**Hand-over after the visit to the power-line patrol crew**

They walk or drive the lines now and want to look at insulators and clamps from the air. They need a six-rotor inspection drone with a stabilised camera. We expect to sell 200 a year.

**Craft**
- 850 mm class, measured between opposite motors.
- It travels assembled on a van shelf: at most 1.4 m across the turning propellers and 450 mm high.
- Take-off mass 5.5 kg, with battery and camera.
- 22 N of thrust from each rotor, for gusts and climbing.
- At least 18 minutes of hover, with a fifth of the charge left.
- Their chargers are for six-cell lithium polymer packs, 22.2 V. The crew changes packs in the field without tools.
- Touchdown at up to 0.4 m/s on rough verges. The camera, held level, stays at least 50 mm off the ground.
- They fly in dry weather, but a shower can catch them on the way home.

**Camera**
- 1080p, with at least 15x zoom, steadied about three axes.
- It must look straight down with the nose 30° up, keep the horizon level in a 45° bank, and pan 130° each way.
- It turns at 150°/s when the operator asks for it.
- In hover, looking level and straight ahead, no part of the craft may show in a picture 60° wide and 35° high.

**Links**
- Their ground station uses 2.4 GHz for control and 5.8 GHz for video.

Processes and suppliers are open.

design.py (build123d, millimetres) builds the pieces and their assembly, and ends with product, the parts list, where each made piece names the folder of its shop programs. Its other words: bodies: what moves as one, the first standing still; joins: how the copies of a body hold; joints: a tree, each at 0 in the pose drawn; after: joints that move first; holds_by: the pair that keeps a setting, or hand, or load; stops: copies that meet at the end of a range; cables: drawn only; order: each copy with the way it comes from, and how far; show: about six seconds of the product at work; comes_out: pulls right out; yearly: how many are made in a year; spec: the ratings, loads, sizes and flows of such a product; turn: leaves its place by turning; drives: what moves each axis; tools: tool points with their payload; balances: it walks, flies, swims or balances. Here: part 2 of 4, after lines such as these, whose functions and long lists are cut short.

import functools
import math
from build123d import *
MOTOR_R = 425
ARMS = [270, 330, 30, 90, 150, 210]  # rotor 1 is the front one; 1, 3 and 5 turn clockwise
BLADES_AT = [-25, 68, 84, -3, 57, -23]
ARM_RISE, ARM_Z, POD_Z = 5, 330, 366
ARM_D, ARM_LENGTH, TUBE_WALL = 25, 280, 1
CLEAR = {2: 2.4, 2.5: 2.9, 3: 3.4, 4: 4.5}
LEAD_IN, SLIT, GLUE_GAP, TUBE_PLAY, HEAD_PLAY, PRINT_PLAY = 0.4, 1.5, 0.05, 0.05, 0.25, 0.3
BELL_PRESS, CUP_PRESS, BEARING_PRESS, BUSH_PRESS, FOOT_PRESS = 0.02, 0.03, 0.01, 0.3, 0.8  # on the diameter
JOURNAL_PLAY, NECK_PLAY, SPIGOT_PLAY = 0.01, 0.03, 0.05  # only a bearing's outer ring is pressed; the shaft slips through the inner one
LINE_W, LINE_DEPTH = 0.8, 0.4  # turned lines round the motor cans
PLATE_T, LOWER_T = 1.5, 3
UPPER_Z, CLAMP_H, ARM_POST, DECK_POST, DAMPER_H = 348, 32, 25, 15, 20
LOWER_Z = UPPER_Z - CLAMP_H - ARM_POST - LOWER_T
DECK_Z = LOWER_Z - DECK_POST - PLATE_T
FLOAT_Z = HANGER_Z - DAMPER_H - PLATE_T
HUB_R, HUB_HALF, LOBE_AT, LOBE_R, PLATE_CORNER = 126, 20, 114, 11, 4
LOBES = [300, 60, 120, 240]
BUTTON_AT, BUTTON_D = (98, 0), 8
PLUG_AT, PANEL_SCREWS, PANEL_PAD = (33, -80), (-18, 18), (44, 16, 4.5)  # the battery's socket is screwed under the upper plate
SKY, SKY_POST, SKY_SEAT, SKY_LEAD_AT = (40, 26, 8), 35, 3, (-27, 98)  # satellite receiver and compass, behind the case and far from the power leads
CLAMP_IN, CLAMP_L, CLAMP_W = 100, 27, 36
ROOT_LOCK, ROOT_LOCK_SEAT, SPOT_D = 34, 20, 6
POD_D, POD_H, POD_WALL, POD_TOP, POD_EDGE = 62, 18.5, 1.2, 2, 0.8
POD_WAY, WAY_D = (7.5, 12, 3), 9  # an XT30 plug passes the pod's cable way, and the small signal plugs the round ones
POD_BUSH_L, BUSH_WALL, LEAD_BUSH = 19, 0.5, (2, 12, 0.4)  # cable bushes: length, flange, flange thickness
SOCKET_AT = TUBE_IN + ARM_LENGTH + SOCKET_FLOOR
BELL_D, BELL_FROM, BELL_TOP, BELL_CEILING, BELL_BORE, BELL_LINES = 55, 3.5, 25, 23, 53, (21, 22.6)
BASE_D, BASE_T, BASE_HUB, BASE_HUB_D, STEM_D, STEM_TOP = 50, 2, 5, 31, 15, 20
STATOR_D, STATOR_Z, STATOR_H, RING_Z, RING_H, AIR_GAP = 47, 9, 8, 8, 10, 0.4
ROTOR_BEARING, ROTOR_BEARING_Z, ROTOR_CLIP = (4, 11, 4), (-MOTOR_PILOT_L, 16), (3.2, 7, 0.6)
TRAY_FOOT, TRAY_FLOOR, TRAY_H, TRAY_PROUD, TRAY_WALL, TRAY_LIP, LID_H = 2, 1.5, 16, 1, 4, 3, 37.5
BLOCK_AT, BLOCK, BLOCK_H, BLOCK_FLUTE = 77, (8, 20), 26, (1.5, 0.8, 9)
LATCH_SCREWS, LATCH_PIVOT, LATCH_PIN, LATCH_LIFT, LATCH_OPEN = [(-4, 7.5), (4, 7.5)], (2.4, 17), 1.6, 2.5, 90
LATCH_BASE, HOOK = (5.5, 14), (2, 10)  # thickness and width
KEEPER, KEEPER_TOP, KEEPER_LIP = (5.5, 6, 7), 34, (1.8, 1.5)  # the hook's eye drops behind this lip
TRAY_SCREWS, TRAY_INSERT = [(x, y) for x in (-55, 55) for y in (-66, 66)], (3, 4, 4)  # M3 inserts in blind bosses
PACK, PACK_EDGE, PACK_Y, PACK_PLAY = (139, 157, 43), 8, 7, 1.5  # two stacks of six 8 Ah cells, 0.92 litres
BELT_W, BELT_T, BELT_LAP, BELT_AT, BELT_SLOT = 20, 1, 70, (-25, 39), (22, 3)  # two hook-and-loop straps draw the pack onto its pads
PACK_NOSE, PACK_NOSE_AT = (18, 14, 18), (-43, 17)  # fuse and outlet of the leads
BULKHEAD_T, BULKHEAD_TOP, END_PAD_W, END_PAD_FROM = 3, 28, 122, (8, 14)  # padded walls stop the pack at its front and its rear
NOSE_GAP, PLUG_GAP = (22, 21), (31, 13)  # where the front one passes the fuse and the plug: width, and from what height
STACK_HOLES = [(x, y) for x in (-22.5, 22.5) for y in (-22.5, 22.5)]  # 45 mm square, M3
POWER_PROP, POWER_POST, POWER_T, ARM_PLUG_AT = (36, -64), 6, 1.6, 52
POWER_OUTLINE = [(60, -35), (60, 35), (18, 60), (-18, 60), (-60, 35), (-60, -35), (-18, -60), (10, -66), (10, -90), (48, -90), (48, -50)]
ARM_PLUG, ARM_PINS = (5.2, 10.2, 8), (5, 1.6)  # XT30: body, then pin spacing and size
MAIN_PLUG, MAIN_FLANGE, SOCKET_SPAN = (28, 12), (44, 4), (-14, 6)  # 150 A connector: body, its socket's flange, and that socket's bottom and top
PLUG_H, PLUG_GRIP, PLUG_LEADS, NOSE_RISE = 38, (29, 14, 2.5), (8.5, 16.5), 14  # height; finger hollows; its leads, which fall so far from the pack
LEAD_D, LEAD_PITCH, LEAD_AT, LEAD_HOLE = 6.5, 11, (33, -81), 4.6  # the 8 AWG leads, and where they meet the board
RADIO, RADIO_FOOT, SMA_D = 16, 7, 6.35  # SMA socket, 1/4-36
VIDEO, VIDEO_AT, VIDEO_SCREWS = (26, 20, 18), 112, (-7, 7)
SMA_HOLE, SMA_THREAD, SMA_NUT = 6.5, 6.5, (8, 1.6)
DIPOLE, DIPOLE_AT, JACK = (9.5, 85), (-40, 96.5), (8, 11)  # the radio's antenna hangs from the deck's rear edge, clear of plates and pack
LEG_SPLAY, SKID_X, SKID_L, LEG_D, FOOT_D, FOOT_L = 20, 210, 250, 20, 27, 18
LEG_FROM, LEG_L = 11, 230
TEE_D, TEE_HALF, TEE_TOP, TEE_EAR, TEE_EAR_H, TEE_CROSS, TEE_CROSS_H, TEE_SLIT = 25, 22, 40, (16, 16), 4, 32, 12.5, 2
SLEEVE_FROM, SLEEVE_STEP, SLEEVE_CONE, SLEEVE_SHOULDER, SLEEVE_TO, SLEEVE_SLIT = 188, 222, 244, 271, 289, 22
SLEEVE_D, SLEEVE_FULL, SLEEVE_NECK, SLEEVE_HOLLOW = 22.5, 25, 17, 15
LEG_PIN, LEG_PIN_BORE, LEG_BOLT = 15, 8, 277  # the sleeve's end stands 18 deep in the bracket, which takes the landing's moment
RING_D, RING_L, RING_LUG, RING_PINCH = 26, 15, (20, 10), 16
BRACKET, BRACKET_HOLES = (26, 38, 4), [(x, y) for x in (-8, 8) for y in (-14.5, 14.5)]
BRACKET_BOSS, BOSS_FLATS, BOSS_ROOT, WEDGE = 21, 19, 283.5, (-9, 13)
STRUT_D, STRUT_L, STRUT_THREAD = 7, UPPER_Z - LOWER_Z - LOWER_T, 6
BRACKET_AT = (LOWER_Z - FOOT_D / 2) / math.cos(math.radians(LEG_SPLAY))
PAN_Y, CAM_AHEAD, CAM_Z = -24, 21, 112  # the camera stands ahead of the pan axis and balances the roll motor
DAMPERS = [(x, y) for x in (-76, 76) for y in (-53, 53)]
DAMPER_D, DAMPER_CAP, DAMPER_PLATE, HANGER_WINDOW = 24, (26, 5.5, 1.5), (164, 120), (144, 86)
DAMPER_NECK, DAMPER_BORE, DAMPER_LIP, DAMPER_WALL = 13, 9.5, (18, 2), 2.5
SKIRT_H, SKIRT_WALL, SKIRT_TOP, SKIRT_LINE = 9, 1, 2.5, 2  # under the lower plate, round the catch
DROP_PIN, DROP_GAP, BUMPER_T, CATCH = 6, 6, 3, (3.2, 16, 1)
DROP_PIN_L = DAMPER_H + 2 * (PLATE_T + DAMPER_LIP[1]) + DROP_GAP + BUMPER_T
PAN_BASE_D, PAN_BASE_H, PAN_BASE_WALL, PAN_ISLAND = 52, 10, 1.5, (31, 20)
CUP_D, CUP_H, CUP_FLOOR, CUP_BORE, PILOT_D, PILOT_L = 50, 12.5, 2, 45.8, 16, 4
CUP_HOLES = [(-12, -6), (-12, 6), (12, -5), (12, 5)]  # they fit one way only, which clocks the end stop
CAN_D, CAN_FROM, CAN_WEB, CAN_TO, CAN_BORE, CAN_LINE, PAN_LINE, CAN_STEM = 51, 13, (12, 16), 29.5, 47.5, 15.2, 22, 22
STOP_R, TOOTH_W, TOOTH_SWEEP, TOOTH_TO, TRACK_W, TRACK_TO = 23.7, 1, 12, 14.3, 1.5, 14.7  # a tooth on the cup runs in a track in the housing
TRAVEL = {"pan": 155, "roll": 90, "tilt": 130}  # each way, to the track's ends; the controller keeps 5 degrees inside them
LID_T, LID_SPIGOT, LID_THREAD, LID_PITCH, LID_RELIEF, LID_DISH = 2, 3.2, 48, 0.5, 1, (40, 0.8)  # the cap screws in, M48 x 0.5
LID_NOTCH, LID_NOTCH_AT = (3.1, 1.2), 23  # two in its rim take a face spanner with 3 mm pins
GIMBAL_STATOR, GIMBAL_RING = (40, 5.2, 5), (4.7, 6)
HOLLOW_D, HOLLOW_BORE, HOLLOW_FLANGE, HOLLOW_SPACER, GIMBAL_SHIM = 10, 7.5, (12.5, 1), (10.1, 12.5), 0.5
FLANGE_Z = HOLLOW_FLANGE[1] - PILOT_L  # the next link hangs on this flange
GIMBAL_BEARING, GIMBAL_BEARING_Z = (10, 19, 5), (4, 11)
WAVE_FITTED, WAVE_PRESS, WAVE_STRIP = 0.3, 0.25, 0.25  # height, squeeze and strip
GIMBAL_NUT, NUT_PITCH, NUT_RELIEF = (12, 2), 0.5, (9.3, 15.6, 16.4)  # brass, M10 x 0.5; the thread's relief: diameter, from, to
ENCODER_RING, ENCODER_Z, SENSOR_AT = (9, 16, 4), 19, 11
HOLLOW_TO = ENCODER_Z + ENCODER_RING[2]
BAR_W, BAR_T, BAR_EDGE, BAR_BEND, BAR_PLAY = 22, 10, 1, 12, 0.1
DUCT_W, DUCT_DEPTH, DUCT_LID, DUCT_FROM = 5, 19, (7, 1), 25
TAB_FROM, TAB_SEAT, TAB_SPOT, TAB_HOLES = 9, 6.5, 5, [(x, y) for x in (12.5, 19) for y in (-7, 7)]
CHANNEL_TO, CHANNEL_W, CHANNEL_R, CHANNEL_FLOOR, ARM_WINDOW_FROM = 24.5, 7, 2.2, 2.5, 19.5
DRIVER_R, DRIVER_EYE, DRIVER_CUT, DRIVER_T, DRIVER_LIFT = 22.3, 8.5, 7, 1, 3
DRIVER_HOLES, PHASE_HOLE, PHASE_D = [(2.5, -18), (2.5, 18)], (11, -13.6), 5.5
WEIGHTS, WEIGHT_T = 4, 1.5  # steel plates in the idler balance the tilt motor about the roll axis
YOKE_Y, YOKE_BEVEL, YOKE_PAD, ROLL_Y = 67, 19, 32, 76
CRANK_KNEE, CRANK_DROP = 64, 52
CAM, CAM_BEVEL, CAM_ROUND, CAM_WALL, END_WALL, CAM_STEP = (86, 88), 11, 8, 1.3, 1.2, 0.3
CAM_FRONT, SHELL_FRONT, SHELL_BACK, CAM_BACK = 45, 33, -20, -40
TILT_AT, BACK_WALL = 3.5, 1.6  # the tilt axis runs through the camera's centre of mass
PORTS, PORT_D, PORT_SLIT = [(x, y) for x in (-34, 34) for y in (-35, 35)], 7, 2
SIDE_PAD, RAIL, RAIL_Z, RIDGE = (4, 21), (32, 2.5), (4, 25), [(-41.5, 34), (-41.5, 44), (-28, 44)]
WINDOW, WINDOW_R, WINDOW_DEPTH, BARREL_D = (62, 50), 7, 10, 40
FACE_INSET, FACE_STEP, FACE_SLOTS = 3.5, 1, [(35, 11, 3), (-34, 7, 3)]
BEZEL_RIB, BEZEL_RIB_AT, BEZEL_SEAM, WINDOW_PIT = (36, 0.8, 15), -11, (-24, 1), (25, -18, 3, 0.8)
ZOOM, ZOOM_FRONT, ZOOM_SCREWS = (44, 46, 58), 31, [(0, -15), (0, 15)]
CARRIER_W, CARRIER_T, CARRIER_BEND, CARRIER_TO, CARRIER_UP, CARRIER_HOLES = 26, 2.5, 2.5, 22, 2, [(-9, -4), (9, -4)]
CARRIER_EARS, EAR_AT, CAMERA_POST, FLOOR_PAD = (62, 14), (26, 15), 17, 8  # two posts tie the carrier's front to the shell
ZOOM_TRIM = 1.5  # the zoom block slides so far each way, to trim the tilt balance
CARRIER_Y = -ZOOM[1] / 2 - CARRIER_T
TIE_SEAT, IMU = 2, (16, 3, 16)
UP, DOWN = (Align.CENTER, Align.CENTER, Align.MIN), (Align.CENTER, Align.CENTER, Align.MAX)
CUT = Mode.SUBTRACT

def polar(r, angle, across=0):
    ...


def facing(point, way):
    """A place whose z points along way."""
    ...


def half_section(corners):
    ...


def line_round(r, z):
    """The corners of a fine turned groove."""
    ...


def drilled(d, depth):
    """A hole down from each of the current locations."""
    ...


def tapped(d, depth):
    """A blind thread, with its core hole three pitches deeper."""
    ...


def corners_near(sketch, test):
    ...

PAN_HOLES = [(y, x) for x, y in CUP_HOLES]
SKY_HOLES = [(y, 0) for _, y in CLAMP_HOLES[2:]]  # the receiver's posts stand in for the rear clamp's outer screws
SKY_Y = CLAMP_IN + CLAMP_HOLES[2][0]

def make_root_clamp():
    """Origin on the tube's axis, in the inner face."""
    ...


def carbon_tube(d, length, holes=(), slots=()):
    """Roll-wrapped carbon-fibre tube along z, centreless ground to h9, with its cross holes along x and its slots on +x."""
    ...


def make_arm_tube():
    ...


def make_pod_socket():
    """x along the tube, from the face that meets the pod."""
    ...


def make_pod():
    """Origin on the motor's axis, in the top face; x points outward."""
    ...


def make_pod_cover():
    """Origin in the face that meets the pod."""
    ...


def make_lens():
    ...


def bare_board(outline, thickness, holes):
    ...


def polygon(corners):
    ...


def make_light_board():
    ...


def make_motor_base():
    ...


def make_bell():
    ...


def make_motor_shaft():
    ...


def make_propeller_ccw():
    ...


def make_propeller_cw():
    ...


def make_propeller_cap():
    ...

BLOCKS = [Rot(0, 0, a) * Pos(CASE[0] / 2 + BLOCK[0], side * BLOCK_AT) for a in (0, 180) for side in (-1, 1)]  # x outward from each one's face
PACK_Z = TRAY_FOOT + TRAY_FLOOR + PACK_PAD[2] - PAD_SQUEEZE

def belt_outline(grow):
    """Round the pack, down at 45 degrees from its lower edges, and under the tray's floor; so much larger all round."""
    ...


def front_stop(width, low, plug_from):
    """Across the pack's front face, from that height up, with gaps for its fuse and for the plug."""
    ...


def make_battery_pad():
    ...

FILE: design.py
def make_front_pad():
    with BuildPart() as pad:
        extrude(front_stop(END_PAD_W, END_PAD_FROM[0], PLUG_GAP[1]), PACK_PLAY)
    return pad.part


def make_rear_pad():
    with BuildPart() as pad:
        with BuildSketch():
            with Locations((0, END_PAD_FROM[1])):
                RectangleRounded(END_PAD_W, BULKHEAD_TOP - END_PAD_FROM[1], 1, align=(Align.CENTER, Align.MIN))
        extrude(amount=PACK_PLAY)
    return pad.part


ARM_PLUGS = [Rot(0, 0, a) * Pos(ARM_PLUG_AT, 0) for a in ARMS]


def make_power_board():
    pins = [(*polar(ARM_PLUG_AT, a, side * ARM_PINS[0] / 2), ARM_PINS[1] + 0.2) for a in ARMS for side in (-1, 1)]
    pins += [(LEAD_AT[0] + side * LEAD_PITCH / 2, LEAD_AT[1], LEAD_HOLE) for side in (-1, 1)]
    return bare_board(polygon(POWER_OUTLINE), POWER_T, [(x, y, 3.2) for x, y in STACK_HOLES + [POWER_PROP]] + pins)


# ================================================================ Landing gear (z along the leg, y along the skid)
def make_leg_tube():
    return carbon_tube(LEG_D, LEG_L, holes=(TEE_CROSS - LEG_FROM,))


def make_skid():
    return carbon_tube(LEG_D, SKID_L)


def make_tee():
    """Slit from the top down to the skid, so that three bolts draw it onto both tubes."""
    (ear_y, ear_z), seat = TEE_EAR, (LEG_D + PRINT_PLAY) / 2
    with BuildPart() as tee:
        Cylinder(TEE_D / 2, 2 * TEE_HALF, rotation=(90, 0, 0))
        chamfer(tee.edges().filter_by(GeomType.CIRCLE), 1)
        Cylinder(TEE_D / 2 - 0.1, TEE_TOP, align=UP)
        chamfer(tee.edges().group_by(Axis.Z)[-1], 1)
        with BuildSketch(Plane.YZ) as web:
            with BuildLine():
                Polyline((0, 0), (ear_y + 4, 0), (ear_y + 4, ear_z + 2), (TEE_D / 2 - 2, ear_z + 10), (0, ear_z + 10))
                mirror(about=Plane.YZ)
            make_face()
            fillet(corners_near(web, lambda x, y: y > 1 and abs(x) > TEE_D / 2), 4)
        extrude(amount=TEE_EAR_H, both=True)
        with Locations(facing((0, 0, TEE_CROSS), (1, 0, 0))):
            Cylinder(4, 2 * TEE_CROSS_H)
        Cylinder(seat, 3 * TEE_HALF, rotation=(90, 0, 0), mode=CUT)
        with Locations((0, 0, LEG_FROM)):
            Cylinder(seat, TEE_TOP, align=UP, mode=CUT)
        Cylinder(LEG_D / 2 - TUBE_WALL, LEG_FROM, align=UP, mode=CUT)
        Box(TEE_SLIT, 3 * TEE_HALF, TEE_TOP, align=UP, mode=CUT)
        with Locations(*[facing((TEE_D, y, z), (1, 0, 0)) for y, z in ((-ear_y, ear_z), (ear_y, ear_z), (0, TEE_CROSS))]):
            drilled(CLEAR[3], 2 * TEE_D)
    return tee.part


def make_foot():
    """Origin at the ball's centre, where the skid ends."""
    ball, cuff, grip, dome = FOOT_D / 2, FOOT_D / 2 - 1, (LEG_D - FOOT_PRESS) / 2, LEG_D / 2 - TUBE_WALL
    with BuildPart() as foot:
        with BuildSketch(Plane.XZ):
            with BuildLine():
                neck = (cuff, -math.sqrt(ball ** 2 - cuff ** 2))
                Polyline((dome, 0), (grip, 0), (grip, 0.6 - FOOT_L), (grip + 0.6, -FOOT_L), (cuff - 0.8, -FOOT_L), (cuff - 0.2, 0.6 - FOOT_L), neck)
                ThreePointArc(neck, (ball, 0), (0, ball))
                Line((0, ball), (0, dome))
                RadiusArc((0, dome), (dome, 0), dome)
            make_face()
        revolve(axis=Axis.Z)
    return foot.part


def leg_sleeve_section():
    top, seat, pin = LEG_FROM + LEG_L, (LEG_D + TUBE_PLAY) / 2, (LEG_PIN - NECK_PLAY) / 2
    return [(seat, SLEEVE_FROM, LEAD_IN), (SLEEVE_D / 2, SLEEVE_FROM, LEAD_IN), (SLEEVE_D / 2, SLEEVE_STEP), (SLEEVE_FULL / 2, SLEEVE_STEP, 0.8),
            *line_round(SLEEVE_FULL / 2, SLEEVE_CONE - 2 * LINE_W), (SLEEVE_FULL / 2, SLEEVE_CONE), (SLEEVE_NECK / 2, SLEEVE_SHOULDER),
            (pin, SLEEVE_SHOULDER), (pin, SLEEVE_TO, 0.8), (LEG_PIN_BORE / 2, SLEEVE_TO), (LEG_PIN_BORE / 2, SLEEVE_SHOULDER - 8),
            (SLEEVE_HOLLOW / 2, SLEEVE_SHOULDER - 8), (SLEEVE_HOLLOW / 2, top), (seat, top)]


def make_leg_sleeve():
    with BuildPart() as sleeve:
        revolve(half_section(leg_sleeve_section()), Axis.Z)
        with Locations(facing((0, 0, LEG_BOLT), (0, 1, 0))):
            Hole(4.1 / 2, SLEEVE_FULL)
        with BuildSketch(Plane.YZ):
            with Locations((0, SLEEVE_FROM)):
                SlotOverall(2 * SLEEVE_SLIT, 2, rotation=90)
        extrude(amount=SLEEVE_FULL, mode=CUT)
    return sleeve.part


def make_leg_collar():
    with BuildPart() as collar:
        with BuildSketch() as ring:
            Circle(RING_D / 2)
            Rectangle(*RING_LUG, align=(Align.MIN, Align.CENTER))
            fillet(corners_near(ring, lambda x, y: 0 < x < RING_D / 2), 3.2)
            fillet(corners_near(ring, lambda x, y: x > RING_LUG[0] - 1), 2)
            Circle((SLEEVE_D + TUBE_PLAY) / 2, mode=CUT)
            Rectangle(RING_D, SLIT, align=(Align.MIN, Align.CENTER), mode=CUT)
        extrude(amount=RING_L)
        with Locations(facing((RING_PINCH, -RING_LUG[1] / 2, RING_L / 2), (0, -1, 0))):
            Cylinder(SPOT_D / 2, RING_D, align=UP, mode=CUT)
            drilled(CLEAR[3], RING_LUG[1] / 2)
            drilled(3, RING_D)
    return collar.part


def on_leg(along):
    """A point of the leg's axis, as (x, z) from the bracket's origin."""
    return polar(along - BRACKET_AT, 90 + LEG_SPLAY)


def across_leg(along):
    """Square to the leg at that length, with z toward the skid."""
    x, z = on_leg(along)
    return Plane((x, 0, z), x_dir=(0, 1, 0), z_dir=(math.sin(math.radians(LEG_SPLAY)), 0, -math.cos(math.radians(LEG_SPLAY))))


def make_leg_bracket():
    """Origin where the leg's axis meets the lower plate."""
    with BuildPart() as bracket:
        with BuildSketch():
            RectangleRounded(*BRACKET[:2], PLATE_CORNER)
        extrude(amount=-BRACKET[2])
        with Locations((WEDGE[0], 0, 0)):
            Box(WEDGE[1] - WEDGE[0], BOSS_FLATS, BRACKET[0], align=(Align.MIN, Align.CENTER, Align.MAX))
        split(bisect_by=across_leg(BOSS_ROOT), keep=Keep.BOTTOM)
        with BuildSketch(across_leg(BOSS_ROOT)):
            Circle(BRACKET_BOSS / 2)
            Rectangle(BOSS_FLATS, 2 * BRACKET_BOSS, mode=Mode.INTERSECT)
        extrude(amount=BOSS_ROOT - SLEEVE_SHOULDER)
        with Locations(across_leg(SLEEVE_SHOULDER)):
            drilled(LEG_PIN, BRACKET[1])
            Cone(LEG_PIN / 2, LEG_PIN / 2 + LEAD_IN, LEAD_IN, align=DOWN, mode=CUT)
        with Locations(*BRACKET_HOLES):
            Hole(CLEAR[3] / 2)
        with Locations(Plane.XZ):
            with Locations(on_leg(LEG_BOLT)):
                Hole(4.1 / 2)
    return bracket.part


def leg_strut_section():
    return [(0, 0), (STRUT_D / 2, 0, LEAD_IN), (STRUT_D / 2, STRUT_L, LEAD_IN), (0, STRUT_L)]


def make_leg_strut():
    """Ties a leg's bracket to the upper plate, so that a landing doesn't bend the lower one."""
    with BuildPart() as strut:
        revolve(half_section(leg_strut_section()), Axis.Z)
        with Locations((0, 0, STRUT_L), facing((0, 0, 0), (0, 0, -1))):
            tapped(3, STRUT_THREAD)
    return strut.part


# ================================================================ Gimbal
def damper_cap_section():
    """Recessed alike on both sides: one takes the damper's lip, the other the screw's head."""
    (d, height, web), hole = DAMPER_CAP, CLEAR[3] / 2
    rim, low, high = d / 2 - 2.2, (height - web) / 2, (height + web) / 2
    return [(hole, low), (rim, low), (rim, 0), (d / 2, 0, 0.8), (d / 2, height, 0.8), (rim, height), (rim, high), (hole, high)]


def make_damper_cap():
    with BuildPart() as cap:
        revolve(half_section(damper_cap_section()), Axis.Z)
    return cap.part


def damper_skirt_section():
    """z from the lower plate's underside; the damper's lip centres it."""
    r, eye = DAMPER_CAP[0] / 2, DAMPER_LIP[0] / 2 + GLUE_GAP
    return [(r - SKIRT_WALL, -SKIRT_H), (r, -SKIRT_H, LEAD_IN), *line_round(r, -SKIRT_LINE), (r, 0, LEAD_IN), (eye, 0, LEAD_IN), (eye, -SKIRT_TOP),
            (r - SKIRT_WALL, -SKIRT_TOP)]


def make_damper_skirt():
    with BuildPart() as skirt:
        revolve(half_section(damper_skirt_section()), Axis.Z)
    return skirt.part


def make_damper_bumper():
    return make_ring(DROP_PIN, CATCH[1], BUMPER_T)


def damper_pin_section():
    """Its head sits tight in the damper's upper neck; the lower neck moves freely round the shank."""
    head, neck = (DAMPER_BORE + BUSH_PRESS) / 2, DROP_PIN_L - DAMPER_LIP[1] - PLATE_T
    return [(0, 0), (DROP_PIN / 2, 0, LEAD_IN), (DROP_PIN / 2, neck), (head, neck, LEAD_IN), (head, DROP_PIN_L), (0, DROP_PIN_L)]


def make_damper_pin():
    with BuildPart() as pin:
        revolve(half_section(damper_pin_section()), Axis.Z)
        with Locations((0, 0, DROP_PIN_L), facing((0, 0, 0), (0, 0, -1))):
            tapped(3, STRUT_THREAD)
    return pin.part


def pan_base_section():
    return [(PILOT_D / 2, 0, LEAD_IN), (PAN_BASE_D / 2, 0, 0.8), (PAN_BASE_D / 2, PAN_BASE_H), (PILOT_D / 2, PAN_BASE_H)]


def make_pan_base():
    with BuildPart() as base:
        revolve(half_section(pan_base_section()), Axis.Z)
        with BuildSketch(Plane.XY.offset(PAN_BASE_WALL)):
            Circle(PAN_BASE_D / 2 - PAN_BASE_WALL)
            RectangleRounded(*PAN_ISLAND, 4, rotation=90, mode=CUT)
        extrude(amount=PAN_BASE_H, mode=CUT)
        with Locations(*PAN_HOLES):
            Hole(2.5 / 2)
    return base.part


def stop_arc(middle, sweep_angle, width):
    with BuildSketch() as arc:
        SlotArc(Edge.make_circle(STOP_R, start_angle=-sweep_angle / 2, end_angle=sweep_angle / 2).rotate(Axis.Z, middle), width)
    return arc.sketch


def track_sweep(axis):
    """Between the centres of a track's round ends."""
    return 2 * TRAVEL[axis] + TOOTH_SWEEP - math.degrees((TRACK_W - TOOTH_W) / STOP_R)


def rotor_cup_section(lip=False):
    """As turned, it has a lip all round, from which the tooth is milled."""
    pilot, ledge, sink = PILOT_D / 2 - 0.02, CUP_BORE / 2 - 0.7, HOLLOW_FLANGE[0] / 2 + HEAD_PLAY
    outer, inner = STOP_R + TOOTH_W / 2, STOP_R - TOOTH_W / 2
    return [(sink, -PILOT_L), (pilot, -PILOT_L, LEAD_IN), (pilot, 0), (CUP_D / 2, 0, 0.8), (CUP_D / 2, CUP_H, LEAD_IN),
            *[(outer, CUP_H), (outer, TOOTH_TO), (inner, TOOTH_TO)] * lip, (inner, CUP_H), (CUP_BORE / 2, CUP_H - 0.3),
            (CUP_BORE / 2, GIMBAL_RING[0]), (ledge, GIMBAL_RING[0]), (ledge, CUP_FLOOR), (HOLLOW_D / 2, CUP_FLOOR), (HOLLOW_D / 2, FLANGE_Z, 0.3),
            (sink, FLANGE_Z)]


def make_rotor_cup():
    with BuildPart() as cup:
        revolve(half_section(rotor_cup_section()), Axis.Z)
        extrude(stop_arc(180, TOOTH_SWEEP, TOOTH_W).moved(Pos(0, 0, CUP_H)), TOOTH_TO - CUP_H, dir=(0, 0, 1))
        with Locations(*CUP_HOLES):
            Hole(CLEAR[2.5] / 2)
    return cup.part


def hollow_shaft_section(stock=0):
    """With so much grinding stock on journal and seat."""
    journal, tight = [(HOLLOW_D + fit) / 2 + stock for fit in (-JOURNAL_PLAY, CUP_PRESS)]
    flange, crest, spigot, (relief, low, high) = HOLLOW_FLANGE[0] / 2, (HOLLOW_D - JOURNAL_PLAY) / 2, (ENCODER_RING[0] - GLUE_GAP) / 2, NUT_RELIEF
    return [(HOLLOW_BORE / 2, -PILOT_L, LEAD_IN), (flange, -PILOT_L), (flange, FLANGE_Z), (tight, FLANGE_Z), (tight, CUP_FLOOR), (journal, CUP_FLOOR + 1),
            (journal, low), (relief / 2, low), (relief / 2, high), (crest, high), (crest, ENCODER_Z, 0.3), (spigot, ENCODER_Z), (spigot, HOLLOW_TO, 0.2),
            (HOLLOW_BORE / 2, HOLLOW_TO, 0.3)]


def make_hollow_shaft():
    with BuildPart() as shaft:
        revolve(half_section(hollow_shaft_section()), Axis.Z)
    return shaft.part


HOUSINGS = {"pan": (180, PAN_LINE), "roll": (270, CAN_LINE), "tilt": (180, CAN_LINE)}  # the middle of each one's track, and its turned line

def joint_housing_section(axis):
    seat, (low, high) = (GIMBAL_BEARING[1] - BEARING_PRESS) / 2, GIMBAL_BEARING_Z
    stem, outer, shoulder = CAN_STEM / 2 - GLUE_GAP, CAN_D / 2, GIMBAL_STATOR[1] + GIMBAL_STATOR[2]
    return [(seat, low, 0.3), (stem, low, 0.3), (stem, shoulder), (stem + 1.5, shoulder), (stem + 1.5, CAN_WEB[0]), (CUP_BORE / 2 - 0.7, CAN_WEB[0]),
            (CUP_BORE / 2 - 0.7, CAN_FROM), (outer, CAN_FROM, LEAD_IN),
            *line_round(outer, HOUSINGS[axis][1]), (outer, CAN_TO, LEAD_IN), (CAN_BORE / 2, CAN_TO, LEAD_IN), (CAN_BORE / 2, CAN_WEB[1]),
            (seat, CAN_WEB[1], 0.3), (seat, high), (seat - 0.8, high), (seat - 0.8, low + GIMBAL_BEARING[2]), (seat, low + GIMBAL_BEARING[2])]


def joint_housing(axis):
    """The arm comes in through the window on +x."""
    with BuildPart() as housing:
        revolve(half_section(joint_housing_section(axis)), Axis.Z)
        extrude(stop_arc(HOUSINGS[axis][0], track_sweep(axis), TRACK_W).moved(Pos(0, 0, CAN_FROM)), TRACK_TO - CAN_FROM, dir=(0, 0, 1), mode=CUT)
        with Locations((0, 0, CAN_TO)):
            drilled(LID_THREAD, LID_SPIGOT + LID_RELIEF)
        with BuildSketch(Plane.YZ.offset(ARM_WINDOW_FROM)):
            with Locations((0, CAN_WEB[1])):
                RectangleRounded(BAR_W + 2 * BAR_PLAY, BAR_T + BAR_PLAY, 1.5, align=(Align.CENTER, Align.MIN))
        extrude(amount=CAN_D, mode=CUT)
        for spots, d in ((TAB_HOLES, 2.5), (DRIVER_HOLES, 2), ([PHASE_HOLE], PHASE_D)):
            with Locations(*[(x, y, CAN_WEB[1]) for x, y in spots]):
                drilled(d, CAN_WEB[1] - CAN_WEB[0])
    return housing.part


def make_pan_housing():
    return joint_housing("pan")


def make_roll_housing():
    return joint_housing("roll")


def make_joint_housing():
    """For the tilt motor and the idler."""
    return joint_housing("tilt")


def joint_cap_section():
    r, (dish, depth) = LID_THREAD / 2, LID_DISH
    return [(0, depth), (dish / 2, depth), (dish / 2, 0), (r - 1.5, 0), (r - 1.5, -LID_SPIGOT), (r, -LID_SPIGOT, LEAD_IN), (r, -LID_RELIEF),
            (r - LINE_DEPTH, -LID_RELIEF), (r - LINE_DEPTH, 0), (CAN_D / 2, 0), (CAN_D / 2, LID_T, 1), (0, LID_T)]


def make_joint_cap():
    with BuildPart() as cap:
        revolve(half_section(joint_cap_section()), Axis.Z)
        with BuildSketch(Plane.XY.offset(LID_T)):
            with PolarLocations(CAN_D / 2, 2):
                SlotCenterToCenter(CAN_D - 2 * LID_NOTCH_AT, LID_NOTCH[0])
        extrude(amount=-LID_NOTCH[1], mode=CUT)
    return cap.part


def driver_outline():
    with BuildSketch() as outline:
        Circle(DRIVER_R)
        with Locations((DRIVER_CUT, 0)):
            Rectangle(CAN_D, CAN_D, align=(Align.MIN, Align.CENTER), mode=CUT)
        Circle(DRIVER_EYE, mode=CUT)
        Rectangle(CAN_D, 2 * DRIVER_EYE, align=(Align.MIN, Align.CENTER), mode=CUT)
    return outline.sketch


def make_driver_board():
    return bare_board(driver_outline(), DRIVER_T, [(x, y, 2.2) for x, y in DRIVER_HOLES])


def make_balance_plate():
    """It has the driver board's outline, and takes its place in the idler."""
    return bare_board(driver_outline(), WEIGHT_T, [(x, y, CLEAR[2]) for x, y in DRIVER_HOLES])


BAR_MID = CAN_WEB[1] + BAR_T / 2
PAN_Z = FLOAT_Z - PAN_BASE_H
YOKE_X = CAM[0] / 2 + BAR_MID
# Middle lines: the yoke's as (x, y) from the camera's centre, the pan arm's as (rearward, up) from there
YOKE_LINE = [(YOKE_X, TAB_FROM), (YOKE_X, YOKE_Y - YOKE_BEVEL), (YOKE_X - YOKE_BEVEL, YOKE_Y), (YOKE_BEVEL - YOKE_X, YOKE_Y), (-YOKE_X, YOKE_Y - YOKE_BEVEL),
             (-YOKE_X, TAB_FROM)]
CRANK_TOP, CRANK_BACK = PAN_Z - BAR_MID - CAM_Z, ROLL_Y + BAR_MID
CRANK_LINE = [(CAM_AHEAD + TAB_FROM, CRANK_TOP), (CRANK_KNEE, CRANK_TOP), (CRANK_BACK, CRANK_TOP - CRANK_DROP), (CRANK_BACK, TAB_FROM)]
# Each arm's ends: where its tab meets the housing's floor on the joint's axis, the joint's direction, and the way that the arm leaves
YOKE_ENDS = [Plane((side * (YOKE_X - BAR_T / 2), 0, 0), x_dir=(0, 1, 0), z_dir=(side, 0, 0)) for side in (1, -1)]
CRANK_ENDS = [Plane((CAM_AHEAD, CRANK_TOP + BAR_T / 2, 0), x_dir=(1, 0, 0), z_dir=(0, -1, 0)),
              Plane((CRANK_BACK - BAR_T / 2, 0, 0), x_dir=(0, 1, 0), z_dir=(1, 0, 0))]


def band(line, width, short=0):
    """A strip along a middle line with round bends. If it stops so much short of each end, its ends are round."""
    first, last = [Vector(a) + (Vector(b) - Vector(a)).normalized() * short for a, b in (line[:2], line[:-3:-1])]
    with BuildSketch() as strip:
        with BuildLine():
            FilletPolyline(first, *line[1:-1], last, radius=BAR_BEND)
        trace(line_width=width)
        if short:
            with Locations(first, last):
                Circle(width / 2)
    return strip.sketch


def hollow_bar(line, ends):
    """A gimbal arm: a bar with a cable duct that opens toward -z, and a solid tab at each end."""
    with BuildPart() as bar:
        extrude(band(line, BAR_T), BAR_W / 2, both=True)
        chamfer(bar.edges().group_by(Axis.Z)[0] + bar.edges().group_by(Axis.Z)[-1], BAR_EDGE)
        for width, depth in ((DUCT_W, DUCT_DEPTH), DUCT_LID):
            extrude(band(line, width, DUCT_FROM - TAB_FROM).moved(Pos(0, 0, -BAR_W / 2)), depth, dir=(0, 0, 1), mode=CUT)
        for end in ends:
            with BuildSketch(end.offset(CHANNEL_FLOOR)):
                RectangleRounded(CHANNEL_TO, CHANNEL_W, CHANNEL_R, align=(Align.MIN, Align.CENTER))
            extrude(amount=BAR_T - CHANNEL_FLOOR, mode=CUT)
            with Locations(end.offset(BAR_T)):
                with Locations(*TAB_HOLES):
                    CounterBoreHole(CLEAR[2.5] / 2, TAB_SPOT / 2, BAR_T - TAB_SEAT, BAR_T)
    return bar.part


def make_yoke():
    with BuildPart() as yoke:
        add(hollow_bar(YOKE_LINE, YOKE_ENDS))
        with BuildSketch() as pad:
            with Locations((0, YOKE_Y + BAR_T / 2)):
                Rectangle(YOKE_PAD, ROLL_Y - YOKE_Y - BAR_T / 2, align=(Align.CENTER, Align.MIN))
                Rectangle(YOKE_PAD + 8, BAR_EDGE, align=(Align.CENTER, Align.MAX))
            fillet(corners_near(pad, lambda x, y: abs(x) < YOKE_PAD / 2 + 1 and y < ROLL_Y - 1), 2.7)
        extrude(amount=BAR_W / 2 - BAR_EDGE, both=True)
        with Locations(Plane((0, ROLL_Y, 0), x_dir=(1, 0, 0), z_dir=(0, 1, 0))):
            drilled(PILOT_D, PILOT_L + 0.5)
            drilled(WAY_D, ROLL_Y - YOKE_Y)
            with Locations(*CUP_HOLES):
                drilled(2.5, ROLL_Y - YOKE_Y)
    return yoke.part


def make_pan_arm():
    return hollow_bar(CRANK_LINE, CRANK_ENDS)


def duct_cover(line):
    with BuildPart() as cover:
        extrude(band(line, DUCT_LID[0] - 0.2, DUCT_FROM - TAB_FROM), DUCT_LID[1], dir=(0, 0, 1))
    return cover.part


def make_yoke_cover():
    return duct_cover(YOKE_LINE)


def make_pan_arm_cover():
    return duct_cover(CRANK_LINE)


# ================================================================ Camera
def camera_outline(inset, z=0):
    with BuildSketch(Plane.XY.offset(z)) as outline:
        Rectangle(CAM[0] - 2 * inset, CAM[1] - 2 * inset)
        chamfer(outline.vertices(), CAM_BEVEL - inset * (2 - math.sqrt(2)))
        fillet(outline.vertices(), CAM_ROUND - inset)
    return outline.sketch


def port_bosses(d):
    with BuildSketch() as bosses:
        for x, y in PORTS:
            with Locations(Pos(x, y) * Rot(0, 0, math.degrees(math.atan2(y / abs(y), x / abs(x))))):
                Circle(d / 2)
                Rectangle(2 * d, d, align=(Align.MIN, Align.CENTER))
    return bosses.sketch


def shell_section():
    """The extruded profile, with four open screw ports."""
    with BuildSketch() as profile:
        add(camera_outline(0))
        Polygon(*RIDGE[::-1], align=None)
        with Locations((0, CAM[1] / 2)):
            Rectangle(*RAIL, align=(Align.CENTER, Align.MIN))
        with BuildSketch(mode=CUT):
            add(camera_outline(CAM_WALL))
            add(port_bosses(PORT_D), mode=CUT)
            with GridLocations(CAM[0], 0, 2, 1):
                Rectangle(2 * SIDE_PAD[0], SIDE_PAD[1], mode=CUT)
            with Locations(*[(side * EAR_AT[0], CARRIER_Y - CAMERA_POST) for side in (-1, 1)]):
                Rectangle(FLOOR_PAD, CAM_WALL, align=(Align.CENTER, Align.MAX), mode=CUT)
        for x, y in PORTS:
            with Locations(Pos(x, y) * Rot(0, 0, math.degrees(math.atan2(y / abs(y), x / abs(x))))):
                Circle(CLEAR[3] / 2, mode=CUT)
                Rectangle(PORT_D, PORT_SLIT, align=(Align.MAX, Align.CENTER), mode=CUT)
    return profile.sketch


def make_camera_shell():
    with BuildPart() as shell:
        extrude(shell_section().moved(Pos(0, 0, SHELL_BACK)), SHELL_FRONT - SHELL_BACK, dir=(0, 0, 1))
        for z, way in zip(RAIL_Z, (Align.MAX, Align.MIN)):
            with Locations((0, CAM[1] / 2, z)):
                Box(RAIL[0], RAIL[1], CAM[0], align=(Align.CENTER, Align.MIN, way), mode=CUT)
        with Locations(*[Plane((side * CAM[0] / 2, 0, TILT_AT), x_dir=(0, 0, -1), z_dir=(side, 0, 0)) for side in (-1, 1)]):
            drilled(PILOT_D, SIDE_PAD[0])
            with Locations(*CUP_HOLES):
                drilled(2.5, SIDE_PAD[0])
        with Locations(*[facing((side * EAR_AT[0], -CAM[1] / 2, EAR_AT[1]), (0, -1, 0)) for side in (-1, 1)]):
            drilled(CLEAR[3], 2 * CAM_WALL)
    return shell.part


def camera_room(boss, z):
    with BuildSketch(Plane.XY.offset(z)) as room:
        add(camera_outline(END_WALL + CAM_STEP))
        add(port_bosses(boss), mode=CUT)
        offset(amount=-3.2)
        offset(amount=3.2)
    return room.sketch


def make_camera_bezel():
    face = CAM_FRONT - FACE_STEP
    with BuildPart() as bezel:
        with BuildSketch(Plane.XY.offset(SHELL_FRONT)):
            add(camera_outline(CAM_STEP))
            with Locations(*[Pos(side * (CAM[0] / 2 - CAM_STEP), BEZEL_RIB_AT) * Rot(0, 0, -90 * side) for side in (-1, 1)]):
                Trapezoid(*BEZEL_RIB, align=(Align.CENTER, Align.MIN))
        extrude(amount=face - SHELL_FRONT)
        chamfer(bezel.edges().group_by(Axis.Z)[-1], 1.2)
        extrude(camera_outline(FACE_INSET, face), FACE_STEP)
        extrude(camera_room(PORT_D, SHELL_FRONT), face - SHELL_FRONT - CAM_WALL, dir=(0, 0, 1), mode=CUT)
        with BuildSketch(Plane.XY.offset(SHELL_FRONT)):
            RectangleRounded(WINDOW[0] + 2 * END_WALL, WINDOW[1] + 2 * END_WALL, WINDOW_R + END_WALL)
        extrude(amount=face - SHELL_FRONT)
        with BuildSketch(Plane.XY.offset(CAM_FRONT)):
            RectangleRounded(*WINDOW, WINDOW_R)
        extrude(amount=-WINDOW_DEPTH, mode=CUT)
        chamfer(bezel.faces().sort_by(Axis.Z)[-1].inner_wires()[0].edges(), 1)
        Hole(BARREL_D / 2 + 0.25)
        with BuildSketch(Plane.XY.offset(CAM_FRONT)):
            for y, length, width in FACE_SLOTS:
                with Locations((0, y)):
                    SlotOverall(length, width)
        extrude(amount=-FACE_STEP, mode=CUT)
        with Locations((*WINDOW_PIT[:2], CAM_FRONT - WINDOW_DEPTH)):
            drilled(*WINDOW_PIT[2:])
        with Locations((BEZEL_SEAM[0], CAM[1] / 2 - CAM_STEP - LINE_DEPTH, SHELL_FRONT)):
            Box(BEZEL_SEAM[1], 2 * LINE_DEPTH, CAM_FRONT, align=(Align.CENTER, Align.MIN, Align.MIN), mode=CUT)
        with Locations(*[facing((x, y, SHELL_FRONT), (0, 0, -1)) for x, y in PORTS]):
            tapped(3, 6.5)
    return bezel.part


def make_camera_back():
    with BuildPart() as back:
        extrude(camera_outline(CAM_STEP, CAM_BACK), SHELL_BACK - CAM_BACK)
        chamfer(back.edges().group_by(Axis.Z)[0], 0.8)
        extrude(camera_room(PORT_D + 1.5, CAM_BACK + BACK_WALL), SHELL_BACK - CAM_BACK, dir=(0, 0, 1), mode=CUT)
        with Locations(*[facing((x, y, CAM_BACK), (0, 0, -1)) for x, y in PORTS]):
            CounterBoreHole(CLEAR[3] / 2, 3, SHELL_BACK - CAM_BACK - TIE_SEAT)
        with Locations(*CARRIER_HOLES):
            Hole(CLEAR[2.5] / 2)
    return back.part


def make_camera_carrier():
    wall, floor = CAM_BACK + BACK_WALL, CARRIER_Y
    with BuildPart() as carrier:
        with BuildSketch(Plane.YZ) as angle:
            Polygon((floor, CARRIER_TO), (floor, wall), (CARRIER_UP, wall), (CARRIER_UP, wall + CARRIER_T), (floor + CARRIER_T, wall + CARRIER_T),
                    (floor + CARRIER_T, CARRIER_TO), align=None)
            fillet(corners_near(angle, lambda y, z: abs(y - floor - CARRIER_T) + abs(z - wall - CARRIER_T) < 0.1), CARRIER_BEND)
            fillet(corners_near(angle, lambda y, z: abs(y - floor) + abs(z - wall) < 0.1), CARRIER_BEND + CARRIER_T)
        extrude(amount=CARRIER_W / 2, both=True)
        with Locations(*CARRIER_HOLES):
            Hole(2.5 / 2)
        with BuildSketch(Plane.XZ.offset(-floor)):
            with Locations((0, EAR_AT[1])):
                RectangleRounded(*CARRIER_EARS, 3)
                with GridLocations(2 * EAR_AT[0], 0, 2, 1):
                    Circle(3 / 2, mode=CUT)
        extrude(amount=-CARRIER_T)
        with BuildSketch(Plane.XZ.offset(-floor)):
            with Locations(*ZOOM_SCREWS):
                SlotCenterToCenter(2 * ZOOM_TRIM, CLEAR[2.5], rotation=90)
        extrude(amount=-CARRIER_T, mode=CUT)
    return carrier.part


# ================================================================ Bought parts
def hex_socket(z, across, depth):
    with BuildSketch(Plane.XY.offset(z)) as key:
        RegularPolygon(across / 2, 6, major_radius=False)
    extrude(key.sketch, -depth, mode=CUT)


@functools.cache
def make_cap_screw(d, length):
    """ISO 4762."""
    head, key = {2: (3.8, 1.5), 2.5: (4.5, 2), 3: (5.5, 2.5), 4: (7, 3)}[d]
    with BuildPart() as screw:
        revolve(half_section([(0, -length), (d / 2, -length), (d / 2, 0), (head / 2, 0), (head / 2, d, d / 10), (0, d)]), Axis.Z)
        hex_socket(d, key, d / 2)
    return screw.part


@functools.cache
def make_button_screw(d, length):
    """ISO 7380."""
    head, height, key = {2.5: (4.7, 1.4, 1.5), 3: (5.7, 1.65, 2)}[d]
    with BuildPart() as screw:
        revolve(half_section([(0, -length), (d / 2, -length), (d / 2, 0), (head / 2, 0), (head / 2, 0.25 * height), (0.38 * head, 0.72 * height),
                              (0.23 * head, height), (0, height)]), Axis.Z)
        hex_socket(height, key, 0.6 * height)
    return screw.part


def make_tapping_screw(length):
    """ISO 7049, ST 2.2."""
    d, head, height = 2.2, 4.2, 1.8
    with BuildPart() as screw:
        revolve(half_section([(0, -length), (0.2, -length), (d / 2, 0.8 * d - length), (d / 2, 0), (head / 2, 0), (head / 2, height, 0.35 * height),
                              (0, height)]), Axis.Z)
        with Locations((0, 0, height)):
            with PolarLocations(0, 2, angular_range=180):
                Box(head / 2, 0.2 * d, height / 2, align=DOWN, mode=CUT)
    return screw.part


@functools.cache
def make_nut(d, across, flats, height):
    with BuildPart() as nut:
        with BuildSketch():
            RegularPolygon(across / 2, 6, major_radius=False)
        extrude(amount=flats)
        Cylinder(across / 2 - 0.15, height, align=UP)
        Hole(d / 2)
    return nut.part


def make_ring(bore, d, height, align=UP):
    with BuildPart() as ring:
        Cylinder(d / 2, height, align=align)
        Hole(bore / 2)
    return ring.part


def make_pod_bush():
    """Slit along its length, so that it goes round the leads once their plug is through; drawn shut"""
    with BuildPart() as bush:
        with BuildSketch():
            RectangleRounded(POD_WAY[0] + BUSH_PRESS, POD_WAY[1] + BUSH_PRESS, POD_WAY[2] + BUSH_PRESS / 2)
            RectangleRounded(POD_WAY[0] - 2 * BUSH_WALL, POD_WAY[1] - 2 * BUSH_WALL, POD_WAY[2] - BUSH_WALL, mode=CUT)
        extrude(amount=POD_BUSH_L)
    return bush.part


def make_lead_bush():
    length, flange, thickness = LEAD_BUSH
    with BuildPart() as bush:
        Cylinder((WAY_D + BUSH_PRESS) / 2, length, align=DOWN)
        Cylinder(flange / 2, thickness, align=UP)
        Hole(WAY_D / 2 - BUSH_WALL)
    return bush.part


def make_bearing(sizes, outer):
    bore, d, width = sizes
    seat, race, ball = (d / 2 if outer else bore / 2), (bore + 0.32 * (d - bore)) / 2 + 0.05 * outer, width / 8
    with BuildPart() as ring:
        revolve(half_section([(race, 0), (seat, 0, 0.2), (seat, width, 0.2), (race, width), (race, width / 2 + ball), (race + ball, width / 2),
                              (race, width / 2 - ball)]), Axis.Z)
    return ring.part


def make_wave_washer(bore, d):
    """Three waves, half of its squeeze into the face on each side; z from the lower face."""
    rise = WAVE_FITTED + WAVE_PRESS - WAVE_STRIP
    sections = []
    for angle in range(0, 121, 15):
        with BuildSketch(Plane.XZ.rotated((0, 0, angle))) as strip:
            with Locations(((bore + d) / 4, (WAVE_FITTED + rise * math.cos(math.radians(3 * angle))) / 2)):
                Rectangle((d - bore) / 2, WAVE_STRIP)
        sections.append(strip.sketch.face())
    with BuildPart() as washer:
        wave = loft(sections, mode=Mode.PRIVATE)
        with PolarLocations(0, 3):
            add(wave)
    return washer.part


def make_clip(groove, d, thickness):
    """DIN 6799, open toward -y."""
    with BuildPart() as clip:
        with BuildSketch():
            Circle(d / 2)
            Circle(groove / 2, mode=CUT)
            Polygon((-0.42 * groove, 0), (-0.42 * groove, -d), (0.42 * groove, -d), (0.42 * groove, 0), align=None, mode=CUT)
        extrude(amount=thickness)
    return clip.part


POST_STUD, POST_THREAD = 6, 6


@functools.cache
def make_post(length, d=6):
    """Spacer with an M3 stud on top and an M3 thread below."""
    with BuildPart() as post:
        Cylinder(d / 2, length, align=UP)
        Cylinder(3 / 2, length + POST_STUD, align=UP)
        Cylinder(3 / 2, min(POST_THREAD + 1, length - 1), align=UP, mode=CUT)
    return post.part


def make_buffer(d, height):
    """Rubber buffer with an M3 thread in each end."""
    with BuildPart() as buffer:
        Cylinder(d / 2, height, align=UP)
        with Locations((0, 0, height), facing((0, 0, 0), (0, 0, -1))):
            drilled(3, POST_THREAD + 1)
    return buffer.part


def make_damper():
    """Hollow bobbin, whose lips are pulled through both plates; z from the lower one's top face."""
    bore, neck, lip, end, r = DAMPER_BORE / 2, DAMPER_NECK / 2, DAMPER_LIP[0] / 2, -PLATE_T - DAMPER_LIP[1], DAMPER_D / 2
    with BuildPart() as damper:
        revolve(half_section([(bore, end), (lip, end, 1.2), (lip, -PLATE_T), (neck, -PLATE_T), (neck, 0), (r, 0), (r, DAMPER_H / 2),
                              (r - DAMPER_WALL, DAMPER_H / 2), (r - DAMPER_WALL, DAMPER_WALL), (bore, DAMPER_WALL)]), Axis.Z)
        with Locations((0, 0, 4)):
            Torus(r, 0.5, mode=CUT)
        mirror(about=Plane.XY.offset(DAMPER_H / 2))
    return damper.part


def make_stator(bore, d, height, slots, overhang):
    """Wound stack, z from the underside of its laminations."""
    yoke, tips = bore / 2 + 2.8, d / 2 - 1.6
    coil = 2 * (yoke + 1) * math.tan(math.pi / slots) - 0.3
    with BuildPart() as stator:
        Cylinder(d / 2, height, align=UP)
        Cylinder(tips, height, align=UP, mode=CUT)
        Cylinder(yoke + 1.5, height, align=UP)
        with BuildSketch(Plane.XY.offset(-overhang)):
            with PolarLocations((yoke + 1 + tips + 0.2) / 2, slots):
                Trapezoid(coil * tips / (yoke + 2.5), tips - yoke - 0.8, 90 - 140 / slots, rotation=90)
        extrude(amount=height + 2 * overhang)
        Hole(bore / 2)
    return stator.part


def make_magnet_ring(bore, d, height, poles):
    with BuildPart() as ring:
        with BuildSketch():
            Circle(d / 2)
            Circle(bore / 2, mode=CUT)
            with PolarLocations(bore / 2, poles):
                Rectangle(3, 1.2, mode=CUT)
        extrude(amount=height)
    return ring.part


def make_block(size, corner=1, holes=(), thread=3):
    """A cased unit or a pad, standing on z = 0, with its tapped holes below."""
    with BuildPart() as block:
        with BuildSketch():
            RectangleRounded(*size[:2], corner)
        extrude(amount=size[2])
        for x, y in holes:
            with Locations(facing((x, y, 0), (0, 0, -1))):
                drilled(thread, POST_THREAD + 1)
    return block.part


def make_battery():
    with BuildPart() as pack:
        Box(*PACK, align=UP)
        fillet(pack.edges(), PACK_EDGE)
        with Locations((PACK_NOSE_AT[0], -PACK[1] / 2, PACK_NOSE_AT[1])):
            Box(*PACK_NOSE, align=(Align.CENTER, Align.MAX, Align.MIN))
    return pack.part


def make_battery_strap():
    """Drawn tight, with its ends lapped on top; z from the upper plate."""
    with BuildPart() as strap:
        extrude(belt_outline(BELT_T) - belt_outline(0), BELT_W / 2, both=True)
        with Locations((0, 0, PACK_Z + PACK[2] + BELT_T)):
            Box(BELT_LAP, BELT_W, BELT_T, align=UP)
    return strap.part


def make_latch_base():
    """Fixed part of a hook latch, with the box of its spring; x outward from the block's face, z from the upper plate."""
    (x, z), (depth, width), r = LATCH_PIVOT, LATCH_BASE, HOOK[0] / 2
    with BuildPart() as base:
        with BuildSketch(Plane.XZ):
            Polygon((0, 3), (1, 3), (1, z - 6.5), (depth, z - 6.5), (depth, z + 4.5), (0.4, z + 4.5), (0.4, z - 2), (0, z - 2), align=None)
        extrude(amount=width / 2, both=True)
        with BuildSketch(Plane.XZ):  # the hook slides here, and lies on the front bar when it is swung out
            with Locations((0, z - r - 0.6)):
                Rectangle(x + r + 0.03, width, align=(Align.MIN, Align.MIN))
            with Locations((0, z + LATCH_LIFT - r)):
                Rectangle(depth, width, align=(Align.MIN, Align.MIN))
        extrude(amount=HOOK[1] / 2 + 0.1, both=True, mode=CUT)
        with BuildSketch(Plane.XZ):
            with Locations((x, z + LATCH_LIFT / 2 - 0.25)):
                SlotCenterToCenter(LATCH_LIFT + 0.4, LATCH_PIN + 0.1, rotation=90)
        extrude(amount=width / 2, both=True, mode=CUT)
        with Locations(*[facing((1, y, z), (1, 0, 0)) for y, z in LATCH_SCREWS]):
            drilled(2.4, 1)
    return base.part


def make_latch_lever():
    """The hook. Shut, its spring draws its eye down behind the keeper's lip; a finger lifts it over the lip and swings it out."""
    (x, z), top, r = LATCH_PIVOT, TRAY_H + BLOCK_H + 1.5, HOOK[0] / 2
    with BuildPart() as lever:
        with BuildSketch(Plane.XZ):
            Polygon((x - r, z), (x + r, z), (x + r, top - 3), (x + 4, top - 2), (x + 4, top - 1), (x + 3, top), (x - r, top), align=None)
            with Locations(LATCH_PIVOT):
                Circle(r)
        extrude(amount=HOOK[1] / 2, both=True)
        with Locations(facing((x, 0, z), (0, 1, 0))):
            Cylinder(LATCH_PIN / 2, LATCH_BASE[1])
        with Locations((x, 0, KEEPER_TOP)):
            Box(2 * HOOK[0], KEEPER[1] + 2 * PRINT_PLAY, KEEPER[2] + LATCH_LIFT + 1.5, align=DOWN, mode=CUT)
    return lever.part


def make_plug(size, pins, along):
    """Keyed power connector, with its two solder pins if it stands on a board. Minus is at the chamfered end."""
    with BuildPart() as plug:
        with BuildSketch() as body:
            Rectangle(*size[:2])
            chamfer(body.vertices().group_by(along)[0], min(size[:2]) / 4)
            fillet(body.vertices().group_by(along)[-1], min(size[:2]) / 6)
        extrude(amount=size[2])
        if pins:
            with Locations(*[along.direction * side * pins[0] / 2 for side in (-1, 1)]):
                Cylinder(pins[1] / 2, POWER_T + 1.5, align=DOWN)
    return plug.part


def make_battery_socket():
    """z from the upper plate's top face."""
    with BuildPart() as socket:
        with Locations((0, 0, SOCKET_SPAN[0])):
            add(make_plug((*MAIN_PLUG, SOCKET_SPAN[1] - SOCKET_SPAN[0]), None, Axis.X))
        with BuildSketch(Plane.XY.offset(-PLATE_T)):
            RectangleRounded(MAIN_FLANGE[0], MAIN_PLUG[1], 3)
            with Locations(*[(x, 0) for x in PANEL_SCREWS]):
                Circle(3 / 2, mode=CUT)
        extrude(amount=-MAIN_FLANGE[1])
    return socket.part


def make_battery_plug():
    """Its grip stands above the leads, with a hollow for a finger in each end and an eye between them."""
    z, d, depth = PLUG_GRIP
    with BuildPart() as plug:
        add(make_plug((*MAIN_PLUG, PLUG_H), None, Axis.X))
        with BuildSketch(Plane.XZ):
            with Locations((0, z)):
                RectangleRounded(d, d - 4, 4)
                with GridLocations(MAIN_PLUG[0] + d - 2 * depth, 0, 2, 1):
                    Circle(d / 2)
        extrude(amount=MAIN_PLUG[1], both=True, mode=CUT)
    return plug.part


def make_satellite_receiver():
    with BuildPart() as receiver:
        add(make_block(SKY, 5))
        chamfer(receiver.edges().group_by(Axis.Z)[-1], 1)
        with Locations(*[(x, y, SKY[2]) for x, y in SKY_HOLES]):
            CounterBoreHole(CLEAR[3] / 2, 3.1, SKY[2] - SKY_SEAT)
    return receiver.part


RADIO_H = UPPER_Z - LOWER_Z - LOWER_T - RADIO_FOOT


def make_radio():
    with BuildPart() as radio:
        with BuildSketch() as body:
            Rectangle(RADIO, RADIO + 3)
            chamfer(body.vertices(), 3)
        extrude(amount=RADIO_H)
        Cylinder(SMA_D / 2, RADIO_H + PLATE_T + 6, align=UP)
        Cylinder(3 / 2, POST_THREAD + 1, align=UP, mode=CUT)
    return radio.part


def make_antenna_nut(height):
    with BuildPart() as nut:
        with BuildSketch():
            RegularPolygon(5, 6, major_radius=False)
        extrude(amount=height - 3)
        Cylinder(4.5, height, align=UP)
        Cylinder(SMA_D / 2, SMA_THREAD, align=UP, mode=CUT)
    return nut.part


def make_antenna_socket():
    """Right-angle bulkhead jack, z from the deck's top face."""
    size, barrel = JACK
    with BuildPart() as jack:
        add(make_block((size, size, size)))
        Cylinder(SMA_D / 2, barrel, align=DOWN)
    return jack.part


def make_dipole():
    """Half-wave sleeve dipole in its radome, z from the mouth of its plug."""
    d, length = DIPOLE
    with BuildPart() as dipole:
        revolve(half_section([(SMA_D / 2, 0), (d / 2, 0, 0.5), (d / 2, 14), (d / 2 - 0.8, 16), (d / 2 - 1.8, length, 1), (0, length),
                              (0, SMA_THREAD), (SMA_D / 2, SMA_THREAD)]), Axis.Z)
    return dipole.part


def make_video_link():
    """Hangs from z = 0, with its SMA socket below."""
    with BuildPart() as link:
        with BuildSketch():
            RectangleRounded(*VIDEO[:2], 2)
        extrude(amount=-VIDEO[2])
        with Locations((VIDEO_SCREWS[1], 0)):
            Cylinder(SMA_D / 2, VIDEO[2] + 6, align=DOWN)
        with Locations(*[(x, 0) for x in VIDEO_SCREWS]):
            drilled(3, POST_THREAD + 1)
    return link.part


def make_whip():
    with BuildPart() as whip:
        revolve(half_section([(0, 0), (2, 0), (1, 4), (1, 32, 0.4), (0, 32)]), Axis.Z)
    return whip.part


def make_button():
    with BuildPart() as button:
        revolve(half_section([(0, -16), (BUTTON_D / 2, -16), (BUTTON_D / 2, 0), (6, 0), (6, 2, 0.8), (3, 2), (3, 4, 0.5), (0, 4)]), Axis.Z)
    return button.part


LENS_RINGS = [(BARREL_D / 2, 39.5), (18, 39.5), (18, 38), (15.5, 38), (15.5, 39), (14, 39), (14, 37), (11.5, 37), (11.5, 36), (9, 36), (9, 34)]


def make_zoom_block():
    with BuildPart() as block:
        with Locations((0, 0, ZOOM_FRONT)):
            Box(*ZOOM, align=DOWN)
        revolve(half_section([(0, ZOOM_FRONT), (BARREL_D / 2, ZOOM_FRONT), *LENS_RINGS, (0, LENS_RINGS[-1][1])]), Axis.Z)
        with Locations(*[facing((x, -ZOOM[1] / 2, z), (0, -1, 0)) for x, z in ZOOM_SCREWS]):
            drilled(2.5, 5)
    return block.part


def make_front_glass():
    r, z = LENS_RINGS[-1]
    with BuildPart() as glass:
        with BuildSketch(Plane.XZ):
            with BuildLine():
                Polyline((0, z + 3.5), (0, z), (r, z), (r, z + 1))
                TangentArc((0, z + 3.5), (r, z + 1), tangent=(1, 0))
            make_face()
        revolve(axis=Axis.Z)
    return glass.part


# ================================================================ Places
FLIP = Rot(180, 0, 0)
ROOTS = [Rot(0, 0, a) * Pos(CLAMP_IN, 0, ARM_Z) for a in ARMS]
TUBES = [root * Rot(0, -ARM_RISE, 0) for root in ROOTS]  # x along the tube
SOCKETS = [tube * Pos(SOCKET_AT, 0, 0) for tube in TUBES]
PODS = [Rot(0, 0, a) * Pos(MOTOR_R, 0, POD_Z) for a in ARMS]
COVERS = [pod * Pos(0, 0, -POD_H) for pod in PODS]
ROTORS = [Pos(pod.position) * Rot(0, 0, a) for pod, a in zip(PODS, BLADES_AT)]
LEGS = [Rot(0, 0, a) * Pos(SKID_X, 0, FOOT_D / 2) * Rot(0, -LEG_SPLAY, 0) for a in (0, 180)]
CASE_AT = Pos(0, 0, UPPER_Z + PLATE_T)
LATCHES = [CASE_AT * block for block in BLOCKS]
MAIN_SOCKET = CASE_AT * Pos(PLUG_AT) * Rot(0, 0, 180)
SKY_AT = CASE_AT * Pos(0, SKY_Y, SKY_POST)
RADIO_AT = Rot(0, 0, LOBES[0]) * Pos(LOBE_AT, 0, LOWER_Z + LOWER_T)
VIDEO_LINK = Rot(0, 0, ARMS[2]) * Pos(VIDEO_AT, 0, LOWER_Z)
WHIP_AT = VIDEO_LINK * Pos(VIDEO_SCREWS[1], 0, -VIDEO[2]) * FLIP
JACK_AT = Pos(*DIPOLE_AT, DECK_Z + PLATE_T)
FLOAT = Pos(0, PAN_Y, FLOAT_Z)
CENTRE = Pos(0, PAN_Y - CAM_AHEAD, CAM_Z)
CRANK = CENTRE * Location(Plane.YZ)
CAMERA = CENTRE * Location(Plane.XZ) * Pos(0, 0, -TILT_AT)
# Pan, roll, tilt and idler: z from the cup toward the cap, x toward the arm
JOINTS = [Location(Plane((0, PAN_Y, PAN_Z), x_dir=(0, 1, 0), z_dir=(0, 0, -1))), CENTRE * Location(Plane((0, ROLL_Y, 0), x_dir=(0, 0, 1), z_dir=(0, 1, 0))),
          *[CENTRE * Location(Plane((side * CAM[0] / 2, 0, 0), x_dir=(0, 1, 0), z_dir=(side, 0, 0))) for side in (1, -1)]]
DRIVEN = JOINTS[:3]
CUPS = [joint * Rot(0, 0, 90 * (k == 1)) for k, joint in enumerate(JOINTS)]
GIMBAL_BEARINGS = [joint * Pos(0, 0, z) for joint in DRIVEN for z in GIMBAL_BEARING_Z] + [JOINTS[3] * Pos(0, 0, GIMBAL_BEARING_Z[0])]
DRIVER_Z = CAN_WEB[1] + DRIVER_LIFT
DROP_PINS = [FLOAT * Pos(x, y, -DAMPER_LIP[1] - DROP_GAP - BUMPER_T) for x, y in DAMPERS]
PIN_TOPS = [pin * Pos(0, 0, DROP_PIN_L) for pin in DROP_PINS]

if __name__ == "__main__":
    root_clamp, arm_tube, pod_socket, pod = make_root_clamp(), make_arm_tube(), make_pod_socket(), make_pod()
    pod_cover, lens, light_board = make_pod_cover(), make_lens(), make_light_board()
    motor_base, bell, motor_shaft = make_motor_base(), make_bell(), make_motor_shaft()
    propeller_cw, propeller_ccw, propeller_cap = make_propeller_cw(), make_propeller_ccw(), make_propeller_cap()
    leg_bracket, leg_sleeve, leg_collar, leg_tube = make_leg_bracket(), make_leg_sleeve(), make_leg_collar(), make_leg_tube()
    tee, skid, foot = make_tee(), make_skid(), make_foot()
    rotor_cup, hollow_shaft, tilt_housing, balance_plate = make_rotor_cup(), make_hollow_shaft(), make_joint_housing(), make_balance_plate()
    joint_cap, driver_board, damper_cap, damper_pin = make_joint_cap(), make_driver_board(), make_damper_cap(), make_damper_pin()
    damper_skirt, damper_bumper, catch_washer = make_damper_skirt(), make_damper_bumper(), make_ring(*CATCH, DOWN)
    battery_pad, battery_strap, leg_strut, insert = make_battery_pad(), make_battery_strap(), make_leg_strut(), make_ring(*TRAY_INSERT, DOWN)
    latch_base, latch_lever = make_latch_base(), make_latch_lever()
    stator, magnet_ring = make_stator(STEM_D, STATOR_D, STATOR_H, 18, 2.5), make_magnet_ring(STATOR_D + 2 * AIR_GAP, BELL_BORE - 2 * GLUE_GAP, RING_H, 24)
    gimbal_stator = make_stator(CAN_STEM, GIMBAL_STATOR[0], GIMBAL_STATOR[2], 12, 1.3)
    gimbal_ring = make_magnet_ring(GIMBAL_STATOR[0] + 2 * AIR_GAP, CUP_BORE - 2 * GLUE_GAP, GIMBAL_RING[1], 14)
    rotor_outer, rotor_inner, rotor_clip = make_bearing(ROTOR_BEARING, True), make_bearing(ROTOR_BEARING, False), make_clip(*ROTOR_CLIP)
    gimbal_outer, gimbal_inner = make_bearing(GIMBAL_BEARING, True), make_bearing(GIMBAL_BEARING, False)
    gimbal_nut, encoder_ring, board_spacer = make_nut(HOLLOW_D, *GIMBAL_NUT, GIMBAL_NUT[1]), make_ring(*ENCODER_RING), make_ring(2.2, 4, DRIVER_LIFT)
    gimbal_spacer = make_ring(*HOLLOW_SPACER, GIMBAL_BEARING_Z[0] - CUP_FLOOR - WAVE_FITTED)
